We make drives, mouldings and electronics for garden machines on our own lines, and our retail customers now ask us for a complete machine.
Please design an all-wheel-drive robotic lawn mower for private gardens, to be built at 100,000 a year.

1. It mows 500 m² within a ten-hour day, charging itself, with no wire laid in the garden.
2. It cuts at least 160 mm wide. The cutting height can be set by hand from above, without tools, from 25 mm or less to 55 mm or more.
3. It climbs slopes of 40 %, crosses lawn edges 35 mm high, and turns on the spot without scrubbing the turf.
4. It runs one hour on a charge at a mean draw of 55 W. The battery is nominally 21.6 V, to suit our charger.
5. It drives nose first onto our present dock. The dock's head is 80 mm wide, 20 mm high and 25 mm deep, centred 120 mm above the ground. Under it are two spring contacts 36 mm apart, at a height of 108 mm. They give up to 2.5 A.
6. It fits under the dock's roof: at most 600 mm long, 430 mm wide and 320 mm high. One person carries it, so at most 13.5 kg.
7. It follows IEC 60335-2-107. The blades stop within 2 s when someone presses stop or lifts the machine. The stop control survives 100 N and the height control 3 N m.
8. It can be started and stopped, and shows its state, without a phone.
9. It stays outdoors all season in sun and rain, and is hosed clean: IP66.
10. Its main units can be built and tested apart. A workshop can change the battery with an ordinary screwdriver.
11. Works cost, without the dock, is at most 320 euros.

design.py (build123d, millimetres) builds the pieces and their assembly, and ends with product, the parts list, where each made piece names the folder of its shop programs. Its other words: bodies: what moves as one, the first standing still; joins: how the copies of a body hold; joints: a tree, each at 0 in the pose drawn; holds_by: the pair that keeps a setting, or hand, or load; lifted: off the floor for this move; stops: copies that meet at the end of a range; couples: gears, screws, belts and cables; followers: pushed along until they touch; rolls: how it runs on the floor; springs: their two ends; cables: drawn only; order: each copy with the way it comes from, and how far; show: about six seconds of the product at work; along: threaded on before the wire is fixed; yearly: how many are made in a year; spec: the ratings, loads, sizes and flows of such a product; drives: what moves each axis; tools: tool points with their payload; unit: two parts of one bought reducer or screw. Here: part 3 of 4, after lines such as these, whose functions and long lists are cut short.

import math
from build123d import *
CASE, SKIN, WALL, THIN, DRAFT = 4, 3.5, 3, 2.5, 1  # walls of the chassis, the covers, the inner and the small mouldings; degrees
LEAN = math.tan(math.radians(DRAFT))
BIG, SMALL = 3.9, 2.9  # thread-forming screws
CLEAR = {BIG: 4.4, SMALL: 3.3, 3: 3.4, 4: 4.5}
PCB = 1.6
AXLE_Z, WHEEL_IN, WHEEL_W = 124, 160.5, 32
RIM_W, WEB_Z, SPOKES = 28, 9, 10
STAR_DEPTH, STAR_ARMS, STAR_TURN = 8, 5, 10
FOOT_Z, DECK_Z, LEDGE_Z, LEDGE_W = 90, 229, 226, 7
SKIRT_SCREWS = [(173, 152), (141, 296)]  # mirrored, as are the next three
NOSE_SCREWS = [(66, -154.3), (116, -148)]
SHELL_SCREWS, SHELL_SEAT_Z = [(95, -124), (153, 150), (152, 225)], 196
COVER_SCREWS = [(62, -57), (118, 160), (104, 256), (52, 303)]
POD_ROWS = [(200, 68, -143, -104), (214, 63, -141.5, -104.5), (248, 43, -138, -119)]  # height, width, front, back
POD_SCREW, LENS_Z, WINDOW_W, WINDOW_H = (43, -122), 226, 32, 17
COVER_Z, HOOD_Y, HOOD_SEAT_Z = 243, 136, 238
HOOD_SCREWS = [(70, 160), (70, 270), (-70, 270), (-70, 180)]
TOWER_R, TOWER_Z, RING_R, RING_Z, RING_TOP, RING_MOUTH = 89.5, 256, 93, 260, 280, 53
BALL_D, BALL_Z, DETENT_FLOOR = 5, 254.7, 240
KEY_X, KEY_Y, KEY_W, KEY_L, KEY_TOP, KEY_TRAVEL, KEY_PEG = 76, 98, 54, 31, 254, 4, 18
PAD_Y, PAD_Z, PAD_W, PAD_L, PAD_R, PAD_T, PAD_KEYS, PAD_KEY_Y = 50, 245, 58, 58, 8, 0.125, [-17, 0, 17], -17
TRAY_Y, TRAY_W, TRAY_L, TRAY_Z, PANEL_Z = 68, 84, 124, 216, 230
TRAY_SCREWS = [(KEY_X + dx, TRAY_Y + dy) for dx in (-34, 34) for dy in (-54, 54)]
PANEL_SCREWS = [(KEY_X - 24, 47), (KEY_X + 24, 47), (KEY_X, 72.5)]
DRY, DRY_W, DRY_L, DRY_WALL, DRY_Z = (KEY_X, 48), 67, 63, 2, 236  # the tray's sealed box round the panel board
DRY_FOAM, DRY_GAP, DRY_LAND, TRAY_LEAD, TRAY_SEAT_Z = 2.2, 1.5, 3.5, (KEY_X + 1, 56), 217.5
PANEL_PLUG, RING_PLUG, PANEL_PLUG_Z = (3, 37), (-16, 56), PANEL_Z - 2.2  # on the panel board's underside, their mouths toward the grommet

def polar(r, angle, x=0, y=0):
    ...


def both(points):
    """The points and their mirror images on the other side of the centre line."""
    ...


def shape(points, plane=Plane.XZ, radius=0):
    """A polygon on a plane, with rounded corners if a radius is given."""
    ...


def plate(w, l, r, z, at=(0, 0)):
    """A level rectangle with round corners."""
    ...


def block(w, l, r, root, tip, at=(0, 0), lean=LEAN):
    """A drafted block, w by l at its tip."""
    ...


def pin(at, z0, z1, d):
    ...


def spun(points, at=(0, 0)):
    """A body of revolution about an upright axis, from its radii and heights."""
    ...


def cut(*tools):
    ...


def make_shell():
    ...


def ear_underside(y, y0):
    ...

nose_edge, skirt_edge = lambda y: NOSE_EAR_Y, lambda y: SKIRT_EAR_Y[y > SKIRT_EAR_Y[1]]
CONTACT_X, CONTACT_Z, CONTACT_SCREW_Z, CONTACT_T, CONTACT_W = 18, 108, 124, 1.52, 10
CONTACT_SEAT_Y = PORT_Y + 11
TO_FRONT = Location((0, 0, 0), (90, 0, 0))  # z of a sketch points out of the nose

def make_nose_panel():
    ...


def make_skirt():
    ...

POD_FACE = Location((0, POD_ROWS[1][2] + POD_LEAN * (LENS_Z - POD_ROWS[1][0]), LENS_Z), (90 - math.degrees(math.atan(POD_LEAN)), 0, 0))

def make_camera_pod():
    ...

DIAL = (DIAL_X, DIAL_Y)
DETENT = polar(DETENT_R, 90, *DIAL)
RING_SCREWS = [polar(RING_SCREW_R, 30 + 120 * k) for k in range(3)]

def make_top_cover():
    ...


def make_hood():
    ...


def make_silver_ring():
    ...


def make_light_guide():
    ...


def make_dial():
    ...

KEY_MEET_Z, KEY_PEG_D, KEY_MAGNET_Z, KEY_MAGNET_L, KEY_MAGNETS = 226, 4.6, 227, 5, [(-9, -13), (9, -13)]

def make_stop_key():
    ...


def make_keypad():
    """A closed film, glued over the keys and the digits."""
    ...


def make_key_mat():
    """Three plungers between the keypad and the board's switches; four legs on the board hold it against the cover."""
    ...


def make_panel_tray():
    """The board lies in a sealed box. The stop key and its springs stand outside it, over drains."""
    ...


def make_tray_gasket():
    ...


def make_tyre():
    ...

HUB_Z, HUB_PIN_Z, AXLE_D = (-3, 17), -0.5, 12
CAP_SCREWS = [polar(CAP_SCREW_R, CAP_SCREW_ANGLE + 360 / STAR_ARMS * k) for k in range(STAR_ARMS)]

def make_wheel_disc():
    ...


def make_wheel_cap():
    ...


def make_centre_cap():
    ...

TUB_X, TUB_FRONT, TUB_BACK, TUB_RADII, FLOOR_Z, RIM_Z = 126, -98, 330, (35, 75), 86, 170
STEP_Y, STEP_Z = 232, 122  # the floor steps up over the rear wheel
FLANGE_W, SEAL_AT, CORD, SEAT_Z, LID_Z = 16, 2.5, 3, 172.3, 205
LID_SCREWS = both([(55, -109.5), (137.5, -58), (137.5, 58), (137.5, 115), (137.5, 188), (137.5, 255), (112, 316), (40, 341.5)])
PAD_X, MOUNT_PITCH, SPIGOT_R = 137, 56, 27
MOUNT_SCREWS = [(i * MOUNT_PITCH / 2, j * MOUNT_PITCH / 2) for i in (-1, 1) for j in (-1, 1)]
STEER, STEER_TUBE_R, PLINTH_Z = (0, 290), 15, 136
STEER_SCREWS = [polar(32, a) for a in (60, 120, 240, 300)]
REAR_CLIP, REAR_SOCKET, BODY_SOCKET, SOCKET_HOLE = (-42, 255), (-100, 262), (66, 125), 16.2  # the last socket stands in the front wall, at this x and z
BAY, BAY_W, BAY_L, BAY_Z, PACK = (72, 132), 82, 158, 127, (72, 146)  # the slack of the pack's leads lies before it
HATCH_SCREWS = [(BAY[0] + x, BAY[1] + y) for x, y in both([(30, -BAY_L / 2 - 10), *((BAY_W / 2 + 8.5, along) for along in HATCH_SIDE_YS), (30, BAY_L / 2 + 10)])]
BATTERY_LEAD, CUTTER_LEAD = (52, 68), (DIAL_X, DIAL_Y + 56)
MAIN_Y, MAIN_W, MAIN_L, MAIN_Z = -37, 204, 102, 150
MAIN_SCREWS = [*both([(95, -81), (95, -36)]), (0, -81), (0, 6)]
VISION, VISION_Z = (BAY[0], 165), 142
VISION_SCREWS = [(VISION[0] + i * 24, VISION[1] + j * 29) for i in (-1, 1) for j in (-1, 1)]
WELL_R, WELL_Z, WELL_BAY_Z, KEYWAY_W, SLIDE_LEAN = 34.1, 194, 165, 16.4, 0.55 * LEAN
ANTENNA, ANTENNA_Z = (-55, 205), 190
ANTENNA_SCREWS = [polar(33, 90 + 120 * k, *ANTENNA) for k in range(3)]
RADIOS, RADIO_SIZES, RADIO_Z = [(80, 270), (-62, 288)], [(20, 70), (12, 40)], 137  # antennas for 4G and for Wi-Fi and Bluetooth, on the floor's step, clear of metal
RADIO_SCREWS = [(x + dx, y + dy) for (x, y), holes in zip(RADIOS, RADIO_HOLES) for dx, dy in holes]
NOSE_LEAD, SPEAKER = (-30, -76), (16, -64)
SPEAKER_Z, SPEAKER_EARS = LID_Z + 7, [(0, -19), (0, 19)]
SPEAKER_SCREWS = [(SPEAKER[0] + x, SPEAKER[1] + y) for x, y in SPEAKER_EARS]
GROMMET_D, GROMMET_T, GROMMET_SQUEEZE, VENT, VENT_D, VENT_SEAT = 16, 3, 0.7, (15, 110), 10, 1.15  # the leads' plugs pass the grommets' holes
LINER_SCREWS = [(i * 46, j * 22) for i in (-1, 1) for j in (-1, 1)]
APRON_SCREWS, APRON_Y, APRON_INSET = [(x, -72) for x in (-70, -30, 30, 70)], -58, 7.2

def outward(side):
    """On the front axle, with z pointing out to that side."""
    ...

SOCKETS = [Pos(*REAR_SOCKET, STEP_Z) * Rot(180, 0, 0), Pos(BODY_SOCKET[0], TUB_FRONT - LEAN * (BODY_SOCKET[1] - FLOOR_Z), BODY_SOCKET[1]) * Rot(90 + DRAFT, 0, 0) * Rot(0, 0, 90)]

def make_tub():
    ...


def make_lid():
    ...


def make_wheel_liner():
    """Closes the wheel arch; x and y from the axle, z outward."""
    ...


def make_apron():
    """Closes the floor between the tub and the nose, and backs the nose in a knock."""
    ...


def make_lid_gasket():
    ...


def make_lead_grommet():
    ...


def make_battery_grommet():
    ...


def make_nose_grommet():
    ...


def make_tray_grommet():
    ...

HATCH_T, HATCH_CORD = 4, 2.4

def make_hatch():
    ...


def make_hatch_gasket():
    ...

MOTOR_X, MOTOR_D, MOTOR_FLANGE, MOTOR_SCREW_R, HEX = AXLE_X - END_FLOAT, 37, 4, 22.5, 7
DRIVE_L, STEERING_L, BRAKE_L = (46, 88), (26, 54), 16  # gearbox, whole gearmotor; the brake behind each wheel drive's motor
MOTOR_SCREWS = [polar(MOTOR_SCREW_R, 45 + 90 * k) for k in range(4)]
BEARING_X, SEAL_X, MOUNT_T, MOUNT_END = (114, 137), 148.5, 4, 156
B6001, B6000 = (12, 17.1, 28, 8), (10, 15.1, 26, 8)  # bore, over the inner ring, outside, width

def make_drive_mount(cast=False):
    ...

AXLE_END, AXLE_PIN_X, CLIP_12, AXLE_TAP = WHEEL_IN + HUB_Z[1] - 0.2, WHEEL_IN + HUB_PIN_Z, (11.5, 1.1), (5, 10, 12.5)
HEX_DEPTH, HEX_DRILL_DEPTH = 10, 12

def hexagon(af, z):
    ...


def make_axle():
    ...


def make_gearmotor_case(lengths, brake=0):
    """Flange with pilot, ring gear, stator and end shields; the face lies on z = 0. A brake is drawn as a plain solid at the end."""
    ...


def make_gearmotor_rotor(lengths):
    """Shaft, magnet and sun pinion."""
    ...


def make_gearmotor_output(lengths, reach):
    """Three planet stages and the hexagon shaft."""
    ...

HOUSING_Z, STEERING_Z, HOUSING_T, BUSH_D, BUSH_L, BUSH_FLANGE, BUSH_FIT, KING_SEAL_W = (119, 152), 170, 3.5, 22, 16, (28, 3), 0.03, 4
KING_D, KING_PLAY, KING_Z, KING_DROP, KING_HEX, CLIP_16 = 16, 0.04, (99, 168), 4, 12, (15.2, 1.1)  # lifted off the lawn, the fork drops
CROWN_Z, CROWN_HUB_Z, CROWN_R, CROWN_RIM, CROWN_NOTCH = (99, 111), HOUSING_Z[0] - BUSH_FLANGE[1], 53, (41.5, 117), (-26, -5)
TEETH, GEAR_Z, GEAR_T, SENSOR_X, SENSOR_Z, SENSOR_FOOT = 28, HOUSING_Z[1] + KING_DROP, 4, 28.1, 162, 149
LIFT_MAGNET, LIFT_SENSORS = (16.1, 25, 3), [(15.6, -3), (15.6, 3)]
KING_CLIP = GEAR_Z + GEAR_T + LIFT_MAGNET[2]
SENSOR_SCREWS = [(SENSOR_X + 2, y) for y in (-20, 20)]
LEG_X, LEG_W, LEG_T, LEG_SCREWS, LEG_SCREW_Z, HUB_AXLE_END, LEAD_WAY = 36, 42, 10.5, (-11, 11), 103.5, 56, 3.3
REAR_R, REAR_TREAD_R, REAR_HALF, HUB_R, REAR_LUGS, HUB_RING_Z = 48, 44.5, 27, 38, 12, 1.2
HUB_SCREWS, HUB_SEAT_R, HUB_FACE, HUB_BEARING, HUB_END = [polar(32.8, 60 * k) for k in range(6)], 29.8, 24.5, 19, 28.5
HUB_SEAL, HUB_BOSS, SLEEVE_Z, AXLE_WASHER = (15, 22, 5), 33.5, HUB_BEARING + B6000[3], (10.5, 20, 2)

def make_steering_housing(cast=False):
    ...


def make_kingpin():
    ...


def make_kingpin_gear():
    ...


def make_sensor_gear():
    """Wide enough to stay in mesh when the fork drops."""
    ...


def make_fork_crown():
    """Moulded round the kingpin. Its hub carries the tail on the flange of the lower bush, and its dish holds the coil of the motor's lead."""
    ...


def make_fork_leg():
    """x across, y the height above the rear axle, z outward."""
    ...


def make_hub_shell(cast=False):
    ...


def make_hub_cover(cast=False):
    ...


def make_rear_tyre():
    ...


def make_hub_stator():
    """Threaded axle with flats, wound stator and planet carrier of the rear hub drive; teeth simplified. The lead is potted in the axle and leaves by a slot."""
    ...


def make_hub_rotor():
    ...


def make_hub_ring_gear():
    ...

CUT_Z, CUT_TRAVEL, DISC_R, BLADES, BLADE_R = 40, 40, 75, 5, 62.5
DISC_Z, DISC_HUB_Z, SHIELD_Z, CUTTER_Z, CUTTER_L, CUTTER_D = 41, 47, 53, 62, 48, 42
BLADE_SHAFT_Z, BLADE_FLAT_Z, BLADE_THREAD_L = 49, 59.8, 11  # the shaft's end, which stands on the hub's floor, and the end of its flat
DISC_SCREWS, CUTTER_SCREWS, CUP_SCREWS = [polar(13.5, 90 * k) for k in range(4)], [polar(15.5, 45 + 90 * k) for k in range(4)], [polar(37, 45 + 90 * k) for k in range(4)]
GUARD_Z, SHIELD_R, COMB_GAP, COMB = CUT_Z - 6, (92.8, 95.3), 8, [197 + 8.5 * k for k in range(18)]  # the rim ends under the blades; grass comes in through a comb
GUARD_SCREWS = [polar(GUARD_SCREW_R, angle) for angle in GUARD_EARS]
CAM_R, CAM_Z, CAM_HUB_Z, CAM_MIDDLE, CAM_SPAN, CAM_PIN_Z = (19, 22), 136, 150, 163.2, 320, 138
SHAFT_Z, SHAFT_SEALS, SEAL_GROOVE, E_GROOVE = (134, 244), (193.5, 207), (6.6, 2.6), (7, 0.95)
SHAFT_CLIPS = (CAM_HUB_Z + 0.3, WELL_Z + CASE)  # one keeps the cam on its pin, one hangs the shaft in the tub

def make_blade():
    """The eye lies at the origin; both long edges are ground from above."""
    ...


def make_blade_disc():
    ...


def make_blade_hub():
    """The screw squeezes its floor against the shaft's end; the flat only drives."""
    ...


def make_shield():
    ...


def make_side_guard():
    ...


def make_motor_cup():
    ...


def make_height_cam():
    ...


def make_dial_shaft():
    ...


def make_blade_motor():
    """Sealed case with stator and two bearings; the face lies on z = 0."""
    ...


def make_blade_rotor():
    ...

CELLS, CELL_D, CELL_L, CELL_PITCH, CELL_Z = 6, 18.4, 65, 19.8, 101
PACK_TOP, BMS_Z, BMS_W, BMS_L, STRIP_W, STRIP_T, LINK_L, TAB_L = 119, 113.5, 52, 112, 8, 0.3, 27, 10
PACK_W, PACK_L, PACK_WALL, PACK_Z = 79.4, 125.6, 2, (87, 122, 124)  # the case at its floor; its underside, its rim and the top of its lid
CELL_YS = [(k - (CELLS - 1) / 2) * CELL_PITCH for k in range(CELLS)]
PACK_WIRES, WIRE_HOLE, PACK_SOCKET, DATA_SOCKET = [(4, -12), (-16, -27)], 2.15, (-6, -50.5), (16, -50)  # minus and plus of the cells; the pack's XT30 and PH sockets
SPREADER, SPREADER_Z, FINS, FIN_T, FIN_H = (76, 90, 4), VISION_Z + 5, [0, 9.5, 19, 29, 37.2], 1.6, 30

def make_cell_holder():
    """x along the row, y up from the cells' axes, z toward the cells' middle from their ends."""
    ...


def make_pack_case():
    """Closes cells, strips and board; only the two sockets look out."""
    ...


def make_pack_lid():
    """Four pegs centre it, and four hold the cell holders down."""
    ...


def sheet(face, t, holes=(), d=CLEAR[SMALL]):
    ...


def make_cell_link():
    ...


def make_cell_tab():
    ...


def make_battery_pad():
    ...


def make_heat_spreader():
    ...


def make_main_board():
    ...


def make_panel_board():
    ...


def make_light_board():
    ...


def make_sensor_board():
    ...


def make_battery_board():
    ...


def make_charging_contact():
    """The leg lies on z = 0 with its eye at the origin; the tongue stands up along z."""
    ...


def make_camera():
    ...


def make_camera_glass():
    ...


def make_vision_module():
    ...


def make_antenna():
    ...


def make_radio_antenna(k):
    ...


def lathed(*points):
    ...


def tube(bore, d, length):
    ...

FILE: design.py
def make_screw(d, length, head, high, socket=0):
    """A pan or button head; thread-forming screws are pointed and have a cross recess."""
    tip = [(0.45 * d, -length), (d / 2, 0.1 * d - length)] if d in (3, 4, 5) else [(0.1 * d, -length), (d / 2, 0.8 * d - length)]
    with BuildPart() as screw:
        revolve(shape([(0, -length), *tip, (d / 2, 0), (head / 2, 0), (head / 2, (0.2 if socket else 0.55) * high), (0.3 * head, high), (0, high)]), Axis.Z)
        if socket:
            extrude(hexagon(socket, high), -0.6 * high, mode=Mode.SUBTRACT)
        else:
            cut(*(block(w, l, 0, high, 0.4 * high, lean=0) for w, l in ((0.9 * d, 0.22 * d), (0.22 * d, 0.9 * d))))
    return screw.part


def make_blade_screw():
    shoulder = DISC_Z - CUT_Z
    with BuildPart() as screw:
        revolve(shape([(0, -6), (2, -6), (2, 0), (2.75, 0), (2.75, shoulder), (5, shoulder), (5, shoulder + 0.8), (3.5, shoulder + 2.2), (0, shoulder + 2.2)]), Axis.Z)
        cut(*(block(w, l, 0, shoulder + 2.2, shoulder + 0.6, lean=0) for w, l in ((4, 0.9), (0.9, 4))))
    return screw.part


def make_nut(d, flats, high):
    with BuildPart() as nut:
        extrude(hexagon(flats, 0), high)
        corner = flats / math.sqrt(3) + 0.01
        revolve(shape([(d / 2, 0), (flats / 2, 0), (corner, 1), (corner, high - 1), (flats / 2, high), (d / 2, high)]), Axis.Z, mode=Mode.INTERSECT)
    return nut.part


def make_circlip(groove, lug, back):
    """DIN 471, 1 thick, as it sits in its groove."""
    r, gap, wide, hole = groove / 2, 3.3, 3.4, 1.7
    across = (gap + wide) / 2
    with BuildPart() as clip:
        with BuildSketch() as flat:
            with Locations((0, 0.2 * back)):
                Circle(r + 0.8 * back)
            with Locations(*both([(across, -0.6 * r)])):
                Rectangle(wide, r + lug, align=(Align.CENTER, Align.MAX))
            Circle(r + lug, mode=Mode.INTERSECT)
            Circle(r, mode=Mode.SUBTRACT)
            Rectangle(gap, r + 2 * lug, align=(Align.CENTER, Align.MAX), mode=Mode.SUBTRACT)
            fillet(flat.vertices(), 0.15 * back)
            with Locations(*both([(across, -math.sqrt((r + lug - hole) ** 2 - across**2))])):
                Circle(hole / 2, mode=Mode.SUBTRACT)
        extrude(amount=1)
    return clip.part


def make_e_clip():
    return sheet(Face(Wire.make_circle(7), [Wire.make_circle(E_GROOVE[0] / 2)]) - plate(10, 5.8, 0, 0, (5, 0)), 0.9)


def make_shaft_seal(d, outside):
    """Air side on z = 0, 7 wide."""
    r, big = d / 2, outside / 2
    return lathed((big - 0.3, 0), (big, 0.7), (big, 7), (big - 1.3, 7), (big - 1.4, 2), (r + 2.1, 2), (r + 2.5, 6.2), (r + 1.6, 6.6), (r, 5), (r + 1.4, 2), (r, 0.7), (r, 0.3), (r + 1.5, 0))


def make_slim_seal(d, outside, width):
    """Air side on z = 0."""
    r, big = d / 2, outside / 2
    return lathed((big - 0.3, 0), (big, 0.5), (big, width), (big - 1, width), (big - 1.1, 1.2), (r + 1.3, 1.2), (r + 1.2, width - 0.6), (r, width - 1.2), (r + 0.7, 0))


def make_bush(flanged=False):
    """Sintered bronze; it stands on z = 0, or hangs there by its flange."""
    flange, t = BUSH_FLANGE
    with BuildPart() as bush:
        add([pin((0, 0), t - BUSH_L, t, BUSH_D), pin((0, 0), 0, t, flange)] if flanged else pin((0, 0), 0, BUSH_L, BUSH_D))
        cut(pin((0, 0), -BUSH_L, BUSH_L, KING_D))
        rims = bush.edges().filter_by(GeomType.CIRCLE).group_by(Axis.Z)
        chamfer(rims[0] + rims[-1], 0.4)
    return bush.part


PLUG_IN, PLUG_BEND, PLUG_ARM, SOCKET_TAIL = -4.5, 21.5, 29, 15  # M12 connectors, from the wall's outer face


def make_socket():
    """M12 panel socket with an M16 barrel; its flange has a rubber ring."""
    return lathed((0, -SOCKET_TAIL), (8, -SOCKET_TAIL), (8, 0), (10, 0), (10, 3.6), (9.6, 4), (6, 4), (6, -5), (0, -5))


def make_plug():
    """Angled M12 plug with its threaded ring; the lead leaves along x."""
    with BuildPart() as plug:
        revolve(shape([(0, PLUG_IN), (6, PLUG_IN), (6, 4), (10, 4), (10, 9.5), (9.5, 9.5), (9.5, PLUG_BEND + 8), (8, PLUG_BEND + 9.5), (0, PLUG_BEND + 9.5)]), Axis.Z)
        add(Solid.make_cone(8.5, 6, PLUG_ARM, Plane((0, 0, PLUG_BEND), z_dir=(1, 0, 0))))
    return plug.part


def make_o_ring(bore, section):
    with BuildPart() as ring:
        Torus((bore + section) / 2, section / 2)
    return ring.part


def make_vent():
    r = VENT_D / 2
    return lathed((4, -CASE - 3), (r - 0.4, -CASE - 3), (r + 0.35, -CASE - 0.4), (r + 0.35, -CASE), (r, -CASE), (r, 0), (8, 0), (8, 3), (6.5, 4.5), (0, 4.5), (0, 2), (4, 2))


def make_dowel(d, length):
    return lathed((0, 0), (0.4 * d, 0), (d / 2, 0.1 * d), (d / 2, length - 0.1 * d), (0.4 * d, length), (0, length))


def make_cell():
    r = CELL_D / 2
    return lathed((0, 0), (r - 0.4, 0), (r, 0.5), (r, CELL_L - 1.7), (r - 0.4, CELL_L - 1.2), (3.3, CELL_L - 1.2), (3.3, CELL_L), (0, CELL_L))


def make_speaker():
    """Its two ears lie on z = 0."""
    with BuildPart() as speaker:
        add([spun([(0, -4.5), (14, -4.5), (14, 1.2), (0, 1.2)]), block(8, 46, 3.5, 0, 1.2, lean=0)])
        cut(spun([(12.8, 1.2), (5, -1), (0, -0.2), (0, 1.2)]), *(pin(at, 0, 2, CLEAR[SMALL]) for at in SPEAKER_EARS))
    return speaker.part


def make_ball():
    with BuildPart() as ball:
        Sphere(BALL_D / 2)
    return ball.part


KEY_SPRING, DETENT_SPRING = (0.5, 6.4), (0.5, 4.6)  # wire, outside
KEY_SPRING_L = KEY_TOP - THIN - TRAY_Z - THIN

DETENT_SPRING_L = round(BALL_Z - math.sqrt(BALL_D**2 - (DETENT_SPRING[1] - 2 * DETENT_SPRING[0]) ** 2) / 2 - DETENT_FLOOR, 2)


def make_key_spring():
    return tube(KEY_SPRING[1] - 2 * KEY_SPRING[0], KEY_SPRING[1], KEY_SPRING_L)


def make_detent_spring():
    return tube(DETENT_SPRING[1] - 2 * DETENT_SPRING[0], DETENT_SPRING[1], DETENT_SPRING_L)


# ---------------------------------------------------------------- places
OVER = Rot(180, 0, 0)
SIDES = (-1, 1)  # right, left
DRIVES = [outward(side) for side in SIDES]
AXLES = [drive * Rot(0, 0, STAR_TURN) for drive in DRIVES]
WHEELS = [axle * Pos(0, 0, WHEEL_IN) for axle in AXLES]
CUTTER, REAR = Pos(DIAL), Pos(STEER)
HUB = Location(Plane((*STEER, REAR_R), (0, 1, 0), (1, 0, 0)))
LEGS = [Location(Plane((side * LEG_X, STEER[1], REAR_R), (0, side, 0), (side, 0, 0))) for side in SIDES]
SENSOR = REAR * Pos(SENSOR_X, 0)
BLADE_PLACES = [CUTTER * Rot(0, 0, 360 / BLADES * k) * Pos(BLADE_R, 0) for k in range(BLADES)]
CELL_ENDS = [Location(Plane((PACK[0] + side * CELL_L / 2, PACK[1], CELL_Z), (0, -side, 0), (-side, 0, 0))) for side in SIDES]
CONTACTS = [Pos(x, CONTACT_SEAT_Y + CONTACT_T, CONTACT_SCREW_Z) * TO_FRONT for x in (-CONTACT_X, CONTACT_X)]
ACROSS = Rot(0, 90, 0)


def down(points, z, on=Location()):
    return [on * Pos(*at, z) for at in points]


def up(points, z, on=Location()):
    return [place * OVER for place in down(points, z, on)]


def under_ears(points, front):
    return [Pos(x, y, ear_underside(y, front(y))) * OVER for x, y in both(points)]


if __name__ == "__main__":
    big_screw, small_screw, long_screw, ring_screw = make_screw(BIG, 13, 7.4, 3.2), make_screw(SMALL, 9.5, 5.5, 2.4), make_screw(SMALL, 16, 5.5, 2.4), make_screw(SMALL, 13, 5.5, 2.4)
    m3x6, m3x8, m3x10, m4x8, m5x10 = (make_screw(*size) for size in ((3, 6, 5.7, 1.65, 2), (3, 8, 5.7, 1.65, 2), (3, 10, 5.7, 1.65, 2), (4, 8, 7.6, 2.2, 2.5), (5, 10, 9.5, 2.75, 3)))
    inner, outer = ({size: tube(size[k] + k * 0.06, size[k + 1], size[3]) for size in (B6001, B6000)} for k in (0, 1))
    tyre, wheel_disc, wheel_cap, centre_cap, mount, axle = make_tyre(), make_wheel_disc(), make_wheel_cap(), make_centre_cap(), make_drive_mount(), make_axle()
    case, rotor, output = make_gearmotor_case(DRIVE_L, BRAKE_L), make_gearmotor_rotor(DRIVE_L), make_gearmotor_output(DRIVE_L, HEX_DEPTH - 1)
    axle_seal, axle_clip, spacer = make_shaft_seal(AXLE_D, 22), make_circlip(CLIP_12[0], 3.3, 1.8), tube(12.2, 16, BEARING_X[1] - BEARING_X[0] - B6001[3])
    mount_ring, shaft_ring, wheel_pin, wheel_washer = make_o_ring(2 * SPIGOT_R, 2), make_o_ring(6.5, 2), make_dowel(4, 28), tube(5.3, 15, 1.2)
    leg, blade, blade_screw, insert, cell, holder, link, tab = make_fork_leg(), make_blade(), make_blade_screw(), lathed((2, 0), (2.5, 0), (2.5, -6), (2, -6)), make_cell(), make_cell_holder(), make_cell_link(), make_cell_tab()
    liner, e_clip, axle_nut, axle_washer = make_wheel_liner(), make_e_clip(), make_nut(10, 16, 5), tube(*AXLE_WASHER)
    sleeve, hub_seal, socket_nut = tube(10.1, HUB_SEAL[0], LEG_X - AXLE_WASHER[2] - SLEEVE_Z), make_slim_seal(*HUB_SEAL), make_nut(16, 19, 3)
    contact, key_spring, key_magnet = make_charging_contact(), make_key_spring(), lathed((0, 0), (3, 0), (3, KEY_MAGNET_L), (0, KEY_MAGNET_L))
    assembly = Compound(children=[
        Pos() * make_tub(),  # Tub-1
        Pos() * make_lid_gasket(),  # Lid gasket-1
        Pos() * make_lid(),  # Lid-1
        *[place * big_screw for place in down(LID_SCREWS, SEAT_Z + CASE)],  # Lid screw
        Pos(*CUTTER_LEAD, WELL_BAY_Z + GROMMET_T) * make_lead_grommet(),  # Lead grommet-1
        SOCKETS[0] * make_socket(),  # Rear socket-1
        SOCKETS[1] * make_socket(),  # Body socket-1
        *[place * Pos(0, 0, -wall) * OVER * socket_nut for place, wall in zip(SOCKETS, (CASE, CASE * (1 + LEAN)))],  # Socket nut
        SOCKETS[0] * make_plug(),  # Rear plug-1
        SOCKETS[1] * make_plug(),  # Body plug-1
        Pos(*BATTERY_LEAD, BAY_Z + GROMMET_T) * make_battery_grommet(),  # Battery grommet-1
        Pos(*NOSE_LEAD, LID_Z - CASE + GROMMET_T) * make_nose_grommet(),  # Nose grommet-1
        Pos(*VENT, LID_Z) * make_vent(),  # Vent-1
        Pos(*VENT, LID_Z - VENT_SEAT / 2) * make_o_ring(VENT_D, 1.5),  # Vent O-ring-1
        *[place * liner for place in DRIVES],  # Wheel liner
        *[place * big_screw for drive in DRIVES for place in down(LINER_SCREWS, PAD_X + WALL, drive)],  # Liner screw
        Pos() * make_apron(),  # Apron-1
        *[place * big_screw for place in up(APRON_SCREWS, FLOOR_Z - WALL)],  # Apron screw
        Pos() * make_shell(),  # Shell-1
        *[place * big_screw for place in up(both(SHELL_SCREWS), SHELL_SEAT_Z - WALL)],  # Shell screw
        Pos() * make_nose_panel(),  # Nose panel-1
        *[place * big_screw for place in under_ears(NOSE_SCREWS, nose_edge)],  # Nose screw
        *[place * contact for place in CONTACTS],  # Charging contact
        *[place * OVER * small_screw for place in CONTACTS],  # Contact screw
        Pos() * make_skirt(),  # Skirt-1
        *[place * small_screw for place in under_ears(SKIRT_SCREWS, skirt_edge)],  # Skirt screw
        Pos() * make_camera_pod(),  # Camera pod-1
        POD_FACE * make_camera_glass(),  # Camera glass-1
        Pos() * make_camera(),  # Camera-1
        *[place * ring_screw for place in up(both([POD_SCREW]), POD_ROWS[0][0] - 2)],  # Pod screw
        Pos() * make_top_cover(),  # Top cover-1
        *[place * small_screw for place in up(both(COVER_SCREWS), LEDGE_Z - WALL)],  # Cover screw
        Pos() * make_hood(),  # Hood-1
        *[place * small_screw for place in up(HOOD_SCREWS, HOOD_SEAT_Z - WALL)],  # Hood screw
        CUTTER * make_light_guide(),  # Light guide-1
        CUTTER * Pos(0, 0, TOWER_Z) * make_light_board(),  # Light board-1
        CUTTER * make_silver_ring(),  # Silver ring-1
        *[place * ring_screw for place in up(RING_SCREWS, TOWER_Z - WALL, CUTTER)],  # Ring screw
        CUTTER * make_dial(),  # Dial-1
        Pos(*DETENT, BALL_Z) * make_ball(),  # Detent ball-1
        Pos(*DETENT, DETENT_FLOOR) * make_detent_spring(),  # Detent spring-1
        Pos(KEY_X, KEY_Y) * make_stop_key(),  # Stop key-1
        *[Pos(KEY_X + x, KEY_Y + y, KEY_MAGNET_Z) * key_magnet for x, y in KEY_MAGNETS],  # Key magnet
        *[Pos(KEY_X + side * KEY_PEG, KEY_Y, TRAY_Z + THIN) * key_spring for side in SIDES],  # Key spring
        Pos(KEY_X, PAD_Y, PAD_Z - PAD_T) * make_keypad(),  # Keypad-1
        Pos(KEY_X, PAD_Y + PAD_KEY_Y) * make_key_mat(),  # Key mat-1
        Pos() * make_panel_tray(),  # Panel tray-1
        Pos(*DRY, DRY_Z + DRY_GAP - DRY_FOAM) * make_tray_gasket(),  # Tray gasket-1
        Pos(*TRAY_LEAD, TRAY_SEAT_Z + GROMMET_T) * make_tray_grommet(),  # Tray grommet-1
        *[place * small_screw for place in up(TRAY_SCREWS, TRAY_Z)],  # Tray screw
        Pos(KEY_X, 0, PANEL_Z) * make_panel_board(),  # Panel board-1
        *[place * small_screw for place in down(PANEL_SCREWS, PANEL_Z + PCB)],  # Panel screw
        *[place * mount for place in DRIVES],  # Drive mount
        *[place * Pos(0, 0, PAD_X - 0.75) * mount_ring for place in DRIVES],  # Mount O-ring
        *[place * big_screw for drive in DRIVES for place in down(MOUNT_SCREWS, PAD_X + MOUNT_T, drive)],  # Mount screw
        *[place * Pos(0, 0, MOTOR_X) * case for place in DRIVES],  # Drive motor case
        *[place * Pos(0, 0, MOTOR_X) * rotor for place in DRIVES],  # Drive motor rotor
        *[place * Pos(0, 0, MOTOR_X) * output for place in AXLES],  # Drive motor output
        *[place * m3x10 for drive in DRIVES for place in up(MOTOR_SCREWS, MOTOR_X - MOTOR_FLANGE, drive)],  # Drive motor screw
        *[place * axle for place in AXLES],  # Axle
        *[place * Pos(0, 0, z) * inner[B6001] for place in DRIVES for z in BEARING_X],  # Axle bearing inner
        *[place * Pos(0, 0, z) * outer[B6001] for place in DRIVES for z in BEARING_X],  # Axle bearing outer
        *[place * Pos(0, 0, BEARING_X[0] + B6001[3]) * spacer for place in DRIVES],  # Bearing spacer
        *[place * Pos(0, 0, BEARING_X[1] + B6001[3]) * axle_clip for place in AXLES],  # Axle circlip
        *[place * Pos(0, 0, SEAL_X + 7) * OVER * axle_seal for place in DRIVES],  # Axle seal
        *[place * Pos(-14, 0, AXLE_PIN_X) * ACROSS * wheel_pin for place in AXLES],  # Wheel pin
        *[place * wheel_disc for place in WHEELS],  # Wheel disc
        *[place * tyre for place in WHEELS],  # Tyre
        *[place * wheel_cap for place in WHEELS],  # Wheel cap
        *[place * big_screw for wheel in WHEELS for place in up(CAP_SCREWS, WEB_Z, wheel)],  # Cap screw
        *[place * Pos(0, 0, HUB_Z[1]) * wheel_washer for place in WHEELS],  # Wheel washer
        *[place * Pos(0, 0, HUB_Z[1] + 1.2) * m5x10 for place in WHEELS],  # Wheel screw
        *[place * centre_cap for place in WHEELS],  # Centre cap
        REAR * make_steering_housing(),  # Steering housing-1
        REAR * Pos(0, 0, PLINTH_Z - 0.75) * make_o_ring(2 * STEER_TUBE_R, 2),  # Steering O-ring-1
        *[place * big_screw for place in down(STEER_SCREWS, PLINTH_Z + HOUSING_T, REAR)],  # Housing screw
        REAR * make_kingpin(),  # Kingpin-1
        REAR * Pos(0, 0, HOUSING_Z[0]) * OVER * make_bush(flanged=True),  # Lower bush-1
        REAR * Pos(0, 0, CROWN_HUB_Z + BUSH_L) * make_slim_seal(KING_D - 0.2, BUSH_D, KING_SEAL_W),  # Kingpin seal-1
        REAR * Pos(0, 0, HOUSING_Z[1] - BUSH_L) * make_bush(),  # Upper bush-1
        REAR * make_kingpin_gear(),  # Kingpin gear-1
        REAR * Pos(0, 0, GEAR_Z + GEAR_T) * tube(*LIFT_MAGNET),  # Lift magnet-1
        REAR * Pos(0, 0, KING_CLIP) * Rot(0, 0, -90) * make_circlip(CLIP_16[0], 3.7, 2.2),  # Kingpin circlip-1
        SENSOR * Rot(0, 0, 180 / TEETH) * make_sensor_gear(),  # Sensor gear-1
        SENSOR * Pos(0, 0, SENSOR_FOOT - 9) * make_dowel(4, 16),  # Sensor pin-1
        SENSOR * Pos(0, 0, SENSOR_Z - 3.3) * lathed((0, 0), (3, 0), (3, 3), (0, 3)),  # Sensor magnet-1
        SENSOR * Pos(0, 0, SENSOR_Z) * make_sensor_board(),  # Sensor board-1
        *[place * m3x6 for place in down(SENSOR_SCREWS, SENSOR_Z + PCB, REAR)],  # Sensor screw
        REAR * Pos(0, 0, STEERING_Z) * OVER * make_gearmotor_case(STEERING_L),  # Steering motor case-1
        REAR * Pos(0, 0, STEERING_Z) * OVER * make_gearmotor_rotor(STEERING_L),  # Steering motor rotor-1
        REAR * Pos(0, 0, STEERING_Z) * OVER * make_gearmotor_output(STEERING_L, KING_HEX + 1),  # Steering motor output-1
        *[place * m3x10 for place in down(MOTOR_SCREWS, STEERING_Z + MOTOR_FLANGE, REAR)],  # Steering motor screw
        REAR * make_fork_crown(),  # Fork crown-1
        *[place * leg for place in LEGS],  # Fork leg
        *[place * Pos(x, LEG_SCREW_Z - REAR_R, WALL) * big_screw for place in LEGS for x in LEG_SCREWS],  # Leg screw
        *[place * Pos(0, 0, SLEEVE_Z - LEG_X) * sleeve for place in LEGS],  # Axle sleeve
        *[place * Pos(0, 0, z) * axle_washer for z in (-AXLE_WASHER[2], LEG_T) for place in LEGS],  # Axle washer
        *[place * Pos(0, 0, LEG_T + AXLE_WASHER[2]) * axle_nut for place in LEGS],  # Axle nut
        *[place * Pos(0, 0, HUB_BOSS - 0.5 - LEG_X) * OVER * hub_seal for place in LEGS],  # Hub seal
        HUB * make_hub_stator(),  # Hub stator-1
        HUB * make_hub_rotor(),  # Hub rotor-1
        HUB * make_hub_ring_gear(),  # Hub ring gear-1
        *[HUB * Pos(0, 0, z) * inner[B6000] for z in (-HUB_BEARING - B6000[3], HUB_BEARING)],  # Hub bearing inner
        *[HUB * Pos(0, 0, z) * outer[B6000] for z in (-HUB_BEARING - B6000[3], HUB_BEARING)],  # Hub bearing outer
        HUB * make_hub_shell(),  # Hub shell-1
        HUB * make_hub_cover(),  # Hub cover-1
        *[place * m3x8 for place in down(HUB_SCREWS, HUB_FACE + WALL, HUB)],  # Hub screw
        HUB * make_rear_tyre(),  # Rear tyre-1
        CUTTER * make_dial_shaft(),  # Dial shaft-1
        CUTTER * Pos(-8, 0, CAM_PIN_Z) * ACROSS * make_dowel(3, 16),  # Dial pin-1
        *[CUTTER * Pos(0, 0, z) * shaft_ring for z in SHAFT_SEALS],  # Shaft O-ring
        *[CUTTER * Pos(0, 0, z) * e_clip for z in SHAFT_CLIPS],  # Shaft clip
        CUTTER * make_height_cam(),  # Height cam-1
        CUTTER * make_motor_cup(),  # Motor cup-1
        CUTTER * make_shield(),  # Shield-1
        *[place * small_screw for place in up(CUP_SCREWS, SHIELD_Z, CUTTER)],  # Shield screw
        CUTTER * make_side_guard(),  # Side guard-1
        *[place * small_screw for place in up(GUARD_SCREWS, GUARD_Z - THIN + WALL, CUTTER)],  # Guard screw
        CUTTER * Pos(0, 0, CUTTER_Z) * make_blade_motor(),  # Blade motor-1
        CUTTER * Pos(0, 0, CUTTER_Z) * make_blade_rotor(),  # Blade rotor-1
        *[place * m4x8 for place in up(CUTTER_SCREWS, CUTTER_Z - WALL, CUTTER)],  # Blade motor screw
        CUTTER * make_blade_hub(),  # Blade hub-1
        CUTTER * Pos(0, 0, DISC_HUB_Z - 1) * tube(4.3, 12, 1),  # Spindle washer-1
        CUTTER * Pos(0, 0, DISC_HUB_Z - 1) * OVER * m4x8,  # Spindle screw-1
        CUTTER * make_blade_disc(),  # Blade disc-1
        *[place * m4x8 for place in up(DISC_SCREWS, DISC_HUB_Z, CUTTER)],  # Disc screw
        *[place * Pos(0, 0, DISC_Z) * OVER * insert for place in BLADE_PLACES],  # Blade insert
        *[place * Pos(0, 0, CUT_Z) * blade for place in BLADE_PLACES],  # Blade
        *[place * Pos(0, 0, DISC_Z) * OVER * blade_screw for place in BLADE_PLACES],  # Blade screw
        *[CELL_ENDS[k % 2] * Pos(y * (1 - k % 2 * 2), 0) * cell for k, y in enumerate(CELL_YS)],  # Cell
        *[CELL_ENDS[1 - k % 2] * Pos((y + CELL_PITCH / 2) * (k % 2 * 2 - 1), 0, -STRIP_T) * link for k, y in enumerate(CELL_YS[:-1])],  # Cell link
        *[CELL_ENDS[0] * Pos(y, 0, -STRIP_T) * tab for y in (CELL_YS[0], CELL_YS[-1])],  # Cell tab
        *[place * holder for place in CELL_ENDS],  # Cell holder
        Pos(*PACK, BMS_Z) * make_battery_board(),  # Battery board-1
        Pos(PACK) * make_pack_case(),  # Pack case-1
        Pos(PACK) * make_pack_lid(),  # Pack lid-1
        Pos(*PACK, FLOOR_Z - 1) * make_battery_pad(),  # Battery pad-1
        Pos(BAY) * make_hatch(),  # Hatch-1
        Pos(BAY) * make_hatch_gasket(),  # Hatch gasket-1
        *[place * big_screw for place in up(HATCH_SCREWS, FLOOR_Z - HATCH_T)],  # Hatch screw
        Pos(0, MAIN_Y, MAIN_Z) * make_main_board(),  # Main board-1
        *[place * small_screw for place in down(MAIN_SCREWS, MAIN_Z + PCB)],  # Board screw
        Pos(*VISION, VISION_Z) * make_vision_module(),  # Vision module-1
        Pos(*VISION, SPREADER_Z) * make_heat_spreader(),  # Heat spreader-1
        *[place * long_screw for place in down(VISION_SCREWS, SPREADER_Z + SPREADER[2])],  # Vision screw
        Pos(*ANTENNA, ANTENNA_Z) * make_antenna(),  # Antenna-1
        *[place * small_screw for place in up(ANTENNA_SCREWS, ANTENNA_Z - PCB)],  # Antenna screw
        Pos(*RADIOS[0], RADIO_Z) * make_radio_antenna(0),  # Cellular antenna-1
        Pos(*RADIOS[1], RADIO_Z) * make_radio_antenna(1),  # Wireless antenna-1
        *[place * small_screw for place in down(RADIO_SCREWS, RADIO_Z + PCB)],  # Radio screw
        Pos(*SPEAKER, SPEAKER_Z) * make_speaker(),  # Speaker-1
        *[place * small_screw for place in down(SPEAKER_SCREWS, SPEAKER_Z + 1.2)],  # Speaker screw
    ])


# ---------------------------------------------------------------- product
UP, DOWN, LEFT, RIGHT, AHEAD, BACK = [0, 0, 1], [0, 0, -1], [1, 0, 0], [-1, 0, 0], [0, -1, 0], [0, 1, 0]
PALE, DARK, BLACK, ORANGE = "#dde3ec plastic", "#3a3c3e plastic", "#17181a plastic", "#f2561a plastic"
POLES = ("black rubber", "red rubber")
PLUG_Z = MAIN_Z + PCB + 9
PLUGS = {"battery": (92, 0), "data": (93, 10), "left": (-45, -55), "steering": (20, 5), "rear": (-16, 5), "right": (-76, -55), "blade": (-64, 5), "sensor": (92, -20), "vision": (92, -52), "panel": (66, -80), "speaker": (20, -80), "charge": (78, 8)}


def made(name, material, finish, **more):
    return {name: {"folder": name.lower().replace(" ", "_"), "material": material, "finish": finish, **more}}


def bought(names, what, **more):
    return {name: {"bought": what, **more} for name in names.split(", ")}


def unit(what, material, finish, **grams):
    return {name.replace("_", " "): {"bought": what, "material": material, "finish": finish, "grams": g} for name, g in grams.items()}


def each(name, count, first=1):
    return [f"{name}-{k}" for k in range(first, first + count)]


def one(names, k=1):
    return [f"{name}-{k}" for name in names.split(", ")]


def put(copies, way=None, travel=30, **more):
    return {"put": one(copies) if isinstance(copies, str) else copies, **({"from": list(way), "travel": travel} if way else {}), **more}


def group(name, way, travel, *steps):
    return [{"group": name, "steps": list(steps)}, put(["@" + name], way, travel)]


def thread(d, pitch, at, z0, z1, male=False):
    return {"male": male, "d": d, "pitch": pitch, "from": [*at, z0], "to": [*at, z1]}


def connector(place, rating):
    socket = bought(f"{place} socket", f"sealed panel socket M12 A with wires, {rating}", material="brass", finish="nickel", grams=21, threads=[thread(16, 1.5, (0, 0), -SOCKET_TAIL, 0, True), thread(12, 1, (0, 0), -5, 4)])
    return {**socket, **bought(f"{place} plug", f"sealed angled cable plug M12 A, {rating}", material="PA6", finish=BLACK, grams=23, threads=[thread(12, 1, (0, 0), PLUG_IN, 4, True)])}


def hinge(name, on, at, axis, **more):
    return {"name": name, "type": "hinge", "on": on, "moves": name, "at": list(at), "axis": axis, **more}


def lead(d, finish, *points):
    """A cable through points of the frame, or of the body named before the point; between two points over each other it runs straight."""
    stops = [p if isinstance(p[0], str) else ("frame", *p) for p in points]
    legs = [(Vector(b[1:]) - Vector(a[1:])).normalized() for a, b in zip(stops, stops[1:])]
    ways = [next((leg for leg in (a, b) if abs(leg.Z) > 0.9999), (a + b).normalized()) for a, b in zip(legs[:1] + legs, legs + legs[-1:])]
    return {"d": d, "finish": finish, "through": [[stop[0], list(stop[1:]), [round(v, 3) for v in way]] for stop, way in zip(stops, ways)]}


def up_through(at, z, hole=(0, 0)):
    """Two points of a wire that rises through the grommet in a wall whose underside lies at z."""
    return [(at[0] + hole[0], at[1] + hole[1], z + rise) for rise in (-3.5, GROMMET_T + 2.5)]


def into_lid(at, hole=(0, 0)):
    return up_through(at, LID_Z - CASE, hole)[::-1]


def pack_lead(hole, finish, x, name, dy):
    """From a socket of the pack round a loop, which lets the pack out of its bay to be unplugged, to the main board."""
    dx, along, d = hole
    loop = [(x, PACK_SOCKET[1], BMS_Z + PCB + 1.5), (x, -PACK_L / 2, BMS_Z + 4), (x, -70, BMS_Z + 4), (x / 2 + 14, -83 + along, BMS_Z + 1), (29, -81 + along, 104 + dx / 2), (18, -78 + along, 91 + dx / 2), (-6, -78 + along, 92 + dx / 2), (-19 + dx, -78 + along, 106)]
    return lead(d, finish, *((PACK[0] + x, PACK[1] + y, z) for x, y, z in loop), *up_through(BATTERY_LEAD, BAY_Z, hole), (62 + dx, 58, 160), (88 + dx, 28, 181), *plug(name, 0, dy))


def into_plug(k, across=(0, 0)):
    """The last two points of a lead that ends in the rear plug (0) or the body's plug (1)."""
    return [tuple((SOCKETS[k] * Pos(PLUG_ARM + reach, across[0], PLUG_BEND + across[1])).position) for reach in (5, 0)]


def out_of_socket(k, across=(0, 0)):
    return [tuple((SOCKETS[k] * Pos(*across, -SOCKET_TAIL - reach)).position) for reach in (0, 6)]


def rear_lead():
    """Up the groove of the right leg, into the crown's dish, where a loose coil takes up the steering and the drop, and through the clip to the plug."""
    up_the_leg = [(-SLEEVE_Z - 3, 0, REAR_R), (-36.9, 0, 50.6), (-39.5, 0, 57), (-39.5, 0, 70), (-37.5, 0, 79), (-33, 1.5, 87), (-30, 11, 93), (-26, 21, 96.5), (-21, 25, 103), (-14, 24, 110), (-6, 21.5, 113)]
    coil = [(*polar(20 + 14 * k / 17, 60 - 30 * k), CROWN_Z[1] + 2) for k in range(18)]
    over_the_rim = [(-11, -34.5, 116), (-22, -35, 119.7)]
    way = [("fork" if k < len(up_the_leg) + 6 else "frame", STEER[0] + x, STEER[1] + y, z) for k, (x, y, z) in enumerate(up_the_leg + coil + over_the_rim)]
    return lead(3, "black rubber", *way, *((REAR_CLIP[0] + dx, REAR_CLIP[1], STEP_Z - 1.7) for dx in (6, -4)), (-56, 258, 111), *into_plug(0))


def plug(name, dx=0, dy=0):
    """The last two points of a cable that comes down into a plug of the main board."""
    x, y = PLUGS[name]
    return (x + dx, y + dy, PLUG_Z + 5), (x + dx, y + dy, MAIN_Z + PCB + 1)


def on_pack(at):
    """The first two points of a wire that is soldered to the battery board."""
    return [(PACK[0] + at[0], PACK[1] + at[1], BMS_Z + PCB + rise) for rise in (0.3, 3.5)]

def from_panel(at, hole, apart=0):
    """Level out of a plug under the panel board, then down through a hole of the tray's grommet."""
    start, over = Vector(KEY_X + at[0], at[1] + apart, PANEL_PLUG_Z), Vector(TRAY_LEAD[0] + hole[0], TRAY_LEAD[1] + hole[1], PANEL_PLUG_Z)
    mouth = TRAY_SEAT_Z + GROMMET_T + 2
    bend = over + (start - over).normalized() * (PANEL_PLUG_Z - mouth)
    return [tuple(start), tuple(bend), *((over.X, over.Y, z) for z in (mouth, TRAY_SEAT_Z - 3))]


def cell_lead(d, finish, side, y, pad):
    """From a strip on the cells' ends, over the holder, to its pad."""
    along = lambda t: y + t * (pad[1] - y)
    way = [(CELL_L / 2 + STRIP_T, y, CELL_Z), (35.7, along(0.05), CELL_Z + 3), (36.2, along(0.12), CELL_Z + 6), (36.3, along(0.3), PACK_TOP - 3), (34.8, along(0.45), PACK_TOP + 1.3), (24, along(0.75), PACK_TOP + 1.4)]
    return lead(d, finish, *((PACK[0] + side * x, PACK[1] + y, z) for x, y, z in way), *on_pack(pad)[::-1])


def drive_steps(k, out, inward):
    rings = lambda n: one("Axle bearing inner, Axle bearing outer", 2 * k - 2 + n)
    axle = group(f"axle {k}", inward, 70, put(one("Axle", k)), put(rings(1), out, 70), put(one("Bearing spacer", k), out, 60), put(rings(2), out, 50), put(one("Axle circlip", k), out, 40))
    motor = put(one("Drive motor case, Drive motor rotor, Drive motor output", k), inward)
    drive = group(f"drive {k}", out, 125 + BRAKE_L, put(one("Drive mount", k)), *axle, put(one("Axle seal", k), out), motor, put(each("Drive motor screw", 4, 4 * k - 3), inward, 15), put(one("Mount O-ring", k), inward, 120 + BRAKE_L))
    return [*drive, put(each("Mount screw", 4, 4 * k - 3), out, 20), put(one("Wheel pin", k), Vector(polar(1, STAR_TURN if k == 2 else 180 - STAR_TURN)).rotate(Axis((0, 0, 0), (1, 1, 1)), 120), 30)]


def wheel_steps(k, out, inward):
    # "poured": the tyres, also the rear one, are injected round their wheels
    wheel = group(f"wheel {k}", out, 50, put(one("Wheel disc", k)), put(one("Tyre", k), in_place="poured"), put(one("Wheel cap", k), out), put(each("Cap screw", STAR_ARMS, STAR_ARMS * (k - 1) + 1), inward))
    return [*wheel, put(one("Wheel washer", k), out), put(one("Wheel screw", k), out), put(one("Centre cap", k), out)]


def wheel_body(k):
    return [*one("Wheel disc, Tyre, Wheel cap, Centre cap, Wheel washer, Wheel screw, Wheel pin, Axle, Axle circlip, Bearing spacer, Drive motor output", k), *each("Cap screw", STAR_ARMS, STAR_ARMS * (k - 1) + 1), *each("Axle bearing inner", 2, 2 * k - 1)]


DRIVE_MOTOR = "brushless planetary gear motor 37 mm, 21.6 V 15 W, 100:1, Hall sensors, spring-closed brake 0.04 N m"
STEERING_MOTOR = "brushless planetary gear motor 37 mm short, 21.6 V 10 W, 140:1, Hall sensors"
HUB_DRIVE = "brushless planetary hub motor core 60 mm, 21.6 V 20 W, 15:1, Hall sensors"
BLADE_MOTOR = "sealed brushless motor 42 mm, 21.6 V 50 W, 2800 rpm, Hall sensors"
STEEL, ALUMINIUM, STAINLESS = "zinc steel", "aluminium", "stainless steel"
X, Y = DIAL
SOCKET_WAY = [0, -1, -round(LEAN, 4)]

product = {
    "name": "Robotic lawn mower with three driven wheels",
    "yearly": 100000,
    "pieces": {
        **made("Shell", "ASA", PALE), **made("Camera pod", "ASA", PALE), **made("Nose panel", "ASA", DARK), **made("Skirt", "ASA", DARK),
        **made("Top cover", "ASA", BLACK), **made("Hood", "ASA", DARK), **made("Silver ring", "ASA", "#b4b8bc paint"), **made("Light guide", "PC", "#3d62ff plastic"),
        **made("Dial", "ASA", BLACK), **made("Stop key", "ASA", "#e5393c plastic"), **made("Keypad", "PC", "#0b0d0c plastic"), **made("Key mat", "silicone", "#1b1d1c rubber"), **made("Panel tray", "ASA", BLACK),
        **made("Tub", "PP-GF30", BLACK), **made("Lid", "PP-GF30", BLACK), **made("Hatch", "PP-GF30", BLACK), **made("Wheel liner", "PP-GF30", BLACK), **made("Apron", "PP-GF30", BLACK),
        **made("Lid gasket", "silicone", "#c9dde6 rubber"), **made("Hatch gasket", "silicone", "#c9dde6 rubber"),
        **made("Lead grommet", "silicone", "black rubber"), **made("Battery grommet", "silicone", "black rubber"), **made("Nose grommet", "silicone", "black rubber"),
        **made("Tray grommet", "silicone", "black rubber"), **made("Tray gasket", "foam", "dark grey foam"),
        **made("Wheel disc", "PP-GF30", BLACK), **made("Tyre", "TPE", ORANGE), **made("Wheel cap", "ASA", "#28292b plastic"), **made("Centre cap", "ASA", DARK),
        **made("Drive mount", "aluminium A380", ALUMINIUM), **made("Axle", "stainless steel 303", STAINLESS),
        **made("Steering housing", "aluminium A380", ALUMINIUM), **made("Kingpin", "stainless steel 303", STAINLESS), **made("Kingpin gear", "acetal (POM)", "white plastic"), **made("Sensor gear", "PA6", "white plastic"),
        **made("Fork crown", "PA6-GF30", DARK), **made("Fork leg", "PA6-GF30", DARK), **made("Hub shell", "aluminium A380", "black paint"), **made("Hub cover", "aluminium A380", "black paint"), **made("Rear tyre", "TPU", ORANGE),
        **made("Dial shaft", "stainless steel 303", STAINLESS), **made("Height cam", "acetal (POM)", "white plastic"), **made("Motor cup", "PP-GF30", BLACK), **made("Shield", "PP-GF30", BLACK), **made("Side guard", "PP-GF30", BLACK),
        **made("Blade hub", "sintered stainless steel", STAINLESS), **made("Blade disc", "PA6-GF30", DARK), **made("Blade", "stainless steel 420", STAINLESS),
        **made("Key spring", "stainless steel 304", STAINLESS), **made("Detent spring", "stainless steel 304", STAINLESS),
        **made("Cell holder", "PC-ABS V0", BLACK), **made("Pack case", "PC-ABS V0", BLACK), **made("Pack lid", "PC-ABS V0", BLACK), **made("Battery pad", "foam", "dark grey foam"),
        **made("Cell link", "steel DC01", "nickel"), **made("Cell tab", "steel DC01", "nickel"),  # the strip comes plated
        **made("Charging contact", "phosphor bronze", "nickel"), **made("Heat spreader", "aluminium 6063-T6", "black anodised aluminium"),
        **made("Main board", "FR4", "green plastic"), **made("Panel board", "FR4", "green plastic"), **made("Light board", "FR4", "green plastic"), **made("Sensor board", "FR4", "green plastic"), **made("Battery board", "FR4", "green plastic"),
        **unit(DRIVE_MOTOR, "steel", STEEL, Drive_motor_case=420, Drive_motor_rotor=65, Drive_motor_output=115),
        **unit(STEERING_MOTOR, "steel", STEEL, Steering_motor_case=215, Steering_motor_rotor=30, Steering_motor_output=65),
        **bought("Hub stator", HUB_DRIVE, material="steel", finish=STEEL, grams=260, threads=[thread(10, 1, (0, 0), side * HUB_AXLE_END, side * (LEG_X + LEG_T), True) for side in SIDES]),
        **unit(HUB_DRIVE, "steel", STEEL, Hub_rotor=90, Hub_ring_gear=50),
        **bought("Blade motor", BLADE_MOTOR, material="steel", finish=STEEL, grams=300, threads=[thread(4, 0.7, at, 0, 7) for at in CUTTER_SCREWS]),
        **bought("Blade rotor", BLADE_MOTOR, material="steel", finish=STEEL, grams=85, threads=[thread(4, 0.7, (0, 0), BLADE_SHAFT_Z - CUTTER_Z, BLADE_SHAFT_Z + BLADE_THREAD_L - CUTTER_Z)]),
        **unit("colour camera module, 140 degrees, 5 V 1 W, on a sealed base", "PC", BLACK, Camera=22),
        **unit("cover glass 32 x 17 x 1.1", "glass", "clear", Camera_glass=1.5),
        **unit("vision and navigation computer module with satellite receiver, 4G, Wi-Fi and Bluetooth, 5 V 5 W", "FR4", "green plastic", Vision_module=45),
        **unit("dual-band satellite patch antenna, 76 mm, active", "FR4", "#d8d4c8 plastic", Antenna=55),
        **unit("4G board antenna 70 x 20, 698 to 2690 MHz, with U.FL lead", "FR4", "green plastic", Cellular_antenna=4.5),
        **unit("Wi-Fi and Bluetooth board antenna 40 x 12, 2.4 GHz, with U.FL lead", "FR4", "green plastic", Wireless_antenna=1.5),
        **unit("waterproof voice speaker with a 28 mm frame and two ears, 8 ohm, 0.5 W", "steel", "black plastic", Speaker=5),
        **unit("snap-in vent plug with a PTFE membrane, for a 10 mm hole", "PA6", BLACK, Vent=1),
        **unit("rotary shaft seal 12 x 22 x 7, type AS, nbr", "rubber", "black rubber", Axle_seal=4.1),
        **unit("rotary shaft seal 16 x 22 x 4, nbr", "rubber", "black rubber", Kingpin_seal=1.3), **unit("rotary shaft seal 15 x 22 x 5, nbr", "rubber", "black rubber", Hub_seal=1.8),
        **unit("flanged sintered bush 16 x 22 x 16, flange 28 x 3", "sintered bronze", "bronze", Lower_bush=24), **unit("sintered bronze bush 16 x 22 x 16", "sintered bronze", "bronze", Upper_bush=19),
        **unit("ring magnet 25 x 16.1 x 3, magnetised along, neodymium", "neodymium", "nickel", Lift_magnet=6.5),
        **unit("ground spacer sleeve 10.1 x 15 x 7, stainless steel", "stainless steel", STAINLESS, Axle_sleeve=5.3),
        **connector("Rear", "8 pins, 30 V, 2 A"), **connector("Body", "17 pins, 30 V, 1.5 A"),
        **bought("Socket nut", "lock nut M16 x 1.5 of a panel socket, 19 across flats", material="brass", finish="nickel", grams=2.8, threads=[thread(16, 1.5, (0, 0), 0, 3)]),
        **bought("Axle circlip", "shaft circlip DIN 471 12 x 1, groove 11.5 x 1.1", material="spring steel", finish="blackened spring steel", grams=0.5, flexible=True),
        **bought("Kingpin circlip", "shaft circlip DIN 471 16 x 1, groove 15.2 x 1.1", material="spring steel", finish="blackened spring steel", grams=0.7, flexible=True),
        **unit("spacer sleeve 12.2 x 16 x 15, steel", "steel", STEEL, Bearing_spacer=10),
        **unit("large washer ISO7093 M5, 15 x 1.2", "steel", STEEL, Wheel_washer=1.5), **unit("large washer ISO7093 M4, 12 x 1", "steel", STEEL, Spindle_washer=0.8),
        **bought("Blade screw", "mower blade shoulder screw M4 x 6, shoulder 5.5 x 1, cross recess", material="stainless steel", finish=STAINLESS, grams=1.8, threads=[thread(4, 0.7, (0, 0), 0, -6, True)]),
        **unit("sealed ball bearing 6001-2RS, 12 x 28 x 8", "steel", STEEL, Axle_bearing_inner=6, Axle_bearing_outer=16),
        **unit("sealed ball bearing 6000-2RS, 10 x 26 x 8", "steel", STEEL, Hub_bearing_inner=5, Hub_bearing_outer=14),
        **bought("Lid screw, Shell screw, Mount screw, Cap screw, Housing screw, Leg screw, Hatch screw, Liner screw, Apron screw, Nose screw", "TAPPING 3.9x13"),
        **bought("Contact screw, Skirt screw, Cover screw, Hood screw, Tray screw, Panel screw, Shield screw, Guard screw, Board screw, Antenna screw, Radio screw, Speaker screw", "TAPPING 2.9x9.5"),
        **bought("Pod screw, Ring screw", "TAPPING 2.9x13"), **bought("Vision screw", "TAPPING 2.9x16"),
        **bought("Sensor screw", "ISO7380 M3x6"), **bought("Hub screw", "ISO7380 M3x8"), **bought("Drive motor screw, Steering motor screw", "ISO7380 M3x10"),
        **bought("Blade motor screw, Spindle screw, Disc screw", "ISO7380 M4x8"), **bought("Wheel screw", "ISO7380 M5x10"), **bought("Blade insert", "INSERT M4x6"), **bought("Axle nut", "ISO4035 M10x1"), **bought("Axle washer", "ISO7089 M10"),
        **bought("Wheel pin", "ISO2338 4x28"), **bought("Sensor pin", "ISO2338 4x16"), **bought("Dial pin", "ISO2338 3x16"), **bought("Shaft clip", "DIN6799 7"),
        **bought("Mount O-ring", "ORING 54x2"), **bought("Steering O-ring", "ORING 30x2"), **bought("Shaft O-ring", "ORING 6.5x2"), **bought("Vent O-ring", "ORING 10x1.5"),
        **bought("Key magnet", "MAGNET 6x5"), **bought("Sensor magnet", "MAGNET 6x3"),  # the key's have their north poles down, the sensor's is magnetised across its diameter
        **bought("Detent ball", "BALL 5"),
        **unit("lithium-ion cell 18650 in a nickel-plated steel can, 3.6 V 3.5 Ah, 10 A", "steel", "#3f7fc4 plastic", Cell=49),
    },
    "bodies": {
        "frame": ["Tub-1"],
        "right wheel": wheel_body(1), "left wheel": wheel_body(2), "right rotor": ["Drive motor rotor-1"], "left rotor": ["Drive motor rotor-2"],
        "steering": one("Steering motor output"),
        "fork": [*one("Kingpin, Kingpin gear, Lift magnet, Kingpin circlip, Fork crown, Hub stator"), *each("Fork leg", 2), *each("Leg screw", 4), *each("Axle sleeve", 2), *each("Axle washer", 4), *each("Axle nut", 2), *each("Hub bearing inner", 2)],
        "steering rotor": one("Steering motor rotor"), "sensor gear": one("Sensor gear, Sensor magnet"),
        "rear wheel": [*one("Hub shell, Hub cover, Hub ring gear, Rear tyre"), *each("Hub screw", 6), *each("Hub bearing outer", 2), *each("Hub seal", 2)], "rear rotor": one("Hub rotor"),
        "dial": [*one("Dial, Dial shaft, Dial pin, Height cam"), *each("Shaft clip", 2), *each("Shaft O-ring", 2)], "detent": one("Detent ball"),
        "height": [*one("Motor cup, Shield, Side guard, Blade motor"), *each("Shield screw", 4), *each("Guard screw", len(GUARD_SCREWS)), *each("Blade motor screw", 4)],
        "disc": [*one("Blade rotor, Blade hub, Blade disc, Spindle washer, Spindle screw"), *each("Disc screw", 4), *each("Blade insert", BLADES), *each("Blade screw", BLADES)],
        **{f"blade {k}": [f"Blade-{k}"] for k in range(1, BLADES + 1)},
        "stop key": ["Stop key-1", *each("Key magnet", 2)],
    },
    "joins": [
        *([f"{a}-{k}", f"{b}-{k}", how] for k in (1, 2) for a, b, how in (("Tyre", "Wheel disc", "overmould"), ("Centre cap", "Wheel cap", "snap"), ("Wheel pin", "Axle", "press"), ("Axle seal", "Drive mount", "press"))),
        *([f"Axle bearing {ring}-{k}", f"{seat_in}-{(k + 1) // 2}", "press"] for k in range(1, 5) for ring, seat_in in (("inner", "Axle"), ("outer", "Drive mount"))),
        *([copy, "Hub stator-1", "press"] for copy in each("Hub bearing inner", 2)), ["Hub seal-1", "Hub shell-1", "press"], ["Hub seal-2", "Hub cover-1", "press"], ["Dial pin-1", "Dial shaft-1", "press"],
        ["Hub bearing outer-1", "Hub shell-1", "press"], ["Hub bearing outer-2", "Hub cover-1", "press"], ["Hub ring gear-1", "Hub shell-1", "press"], ["Rear tyre-1", "Hub shell-1", "overmould"],
        *([copy, "Steering housing-1", "press"] for copy in one("Lower bush, Kingpin seal, Upper bush, Sensor pin")), ["Fork crown-1", "Kingpin-1", "overmould"], ["Sensor magnet-1", "Sensor gear-1", "glue"],
        *([copy, "Stop key-1", "glue"] for copy in each("Key magnet", 2)), ["Keypad-1", "Top cover-1", "glue"], ["Camera glass-1", "Camera pod-1", "glue"], ["Vent-1", "Lid-1", "snap"],
        *([copy, wall, "press"] for copy, wall in zip(one("Lead grommet, Battery grommet, Nose grommet, Tray grommet"), one("Tub, Tub, Lid, Panel tray"))),
        ["Hub cover-1", "Hub shell-1", "glue"],  # a liquid gasket on the ledge and round each screw, which only seals
        *([f"Axle circlip-{k}", f"Axle-{k}", "snap"] for k in (1, 2)), ["Kingpin circlip-1", "Kingpin-1", "snap"],
        ["Pack lid-1", "Pack case-1", "glue"], ["Battery pad-1", "Pack case-1", "glue"], ["Tray gasket-1", "Top cover-1", "glue"],
        *([copy, "Blade disc-1", "press"] for copy in each("Blade insert", BLADES)),  # knurled and set hot
        *([f"Cell link-{k}", f"Cell-{k + n}", "weld"] for k in range(1, CELLS) for n in (0, 1)), ["Cell tab-1", "Cell-1", "weld"], ["Cell tab-2", f"Cell-{CELLS}", "weld"],  # spot welds
        *([screw, shaft, "glue"] for screw, shaft in (("Wheel screw-1", "Axle-1"), ("Wheel screw-2", "Axle-2"), ("Spindle screw-1", "Blade rotor-1"))),  # medium thread lock, which a key undoes
        *([copy, "Hub stator-1", "glue"] for copy in each("Axle nut", 2)),  # the same; the other metric screws come with a locking patch
    ],
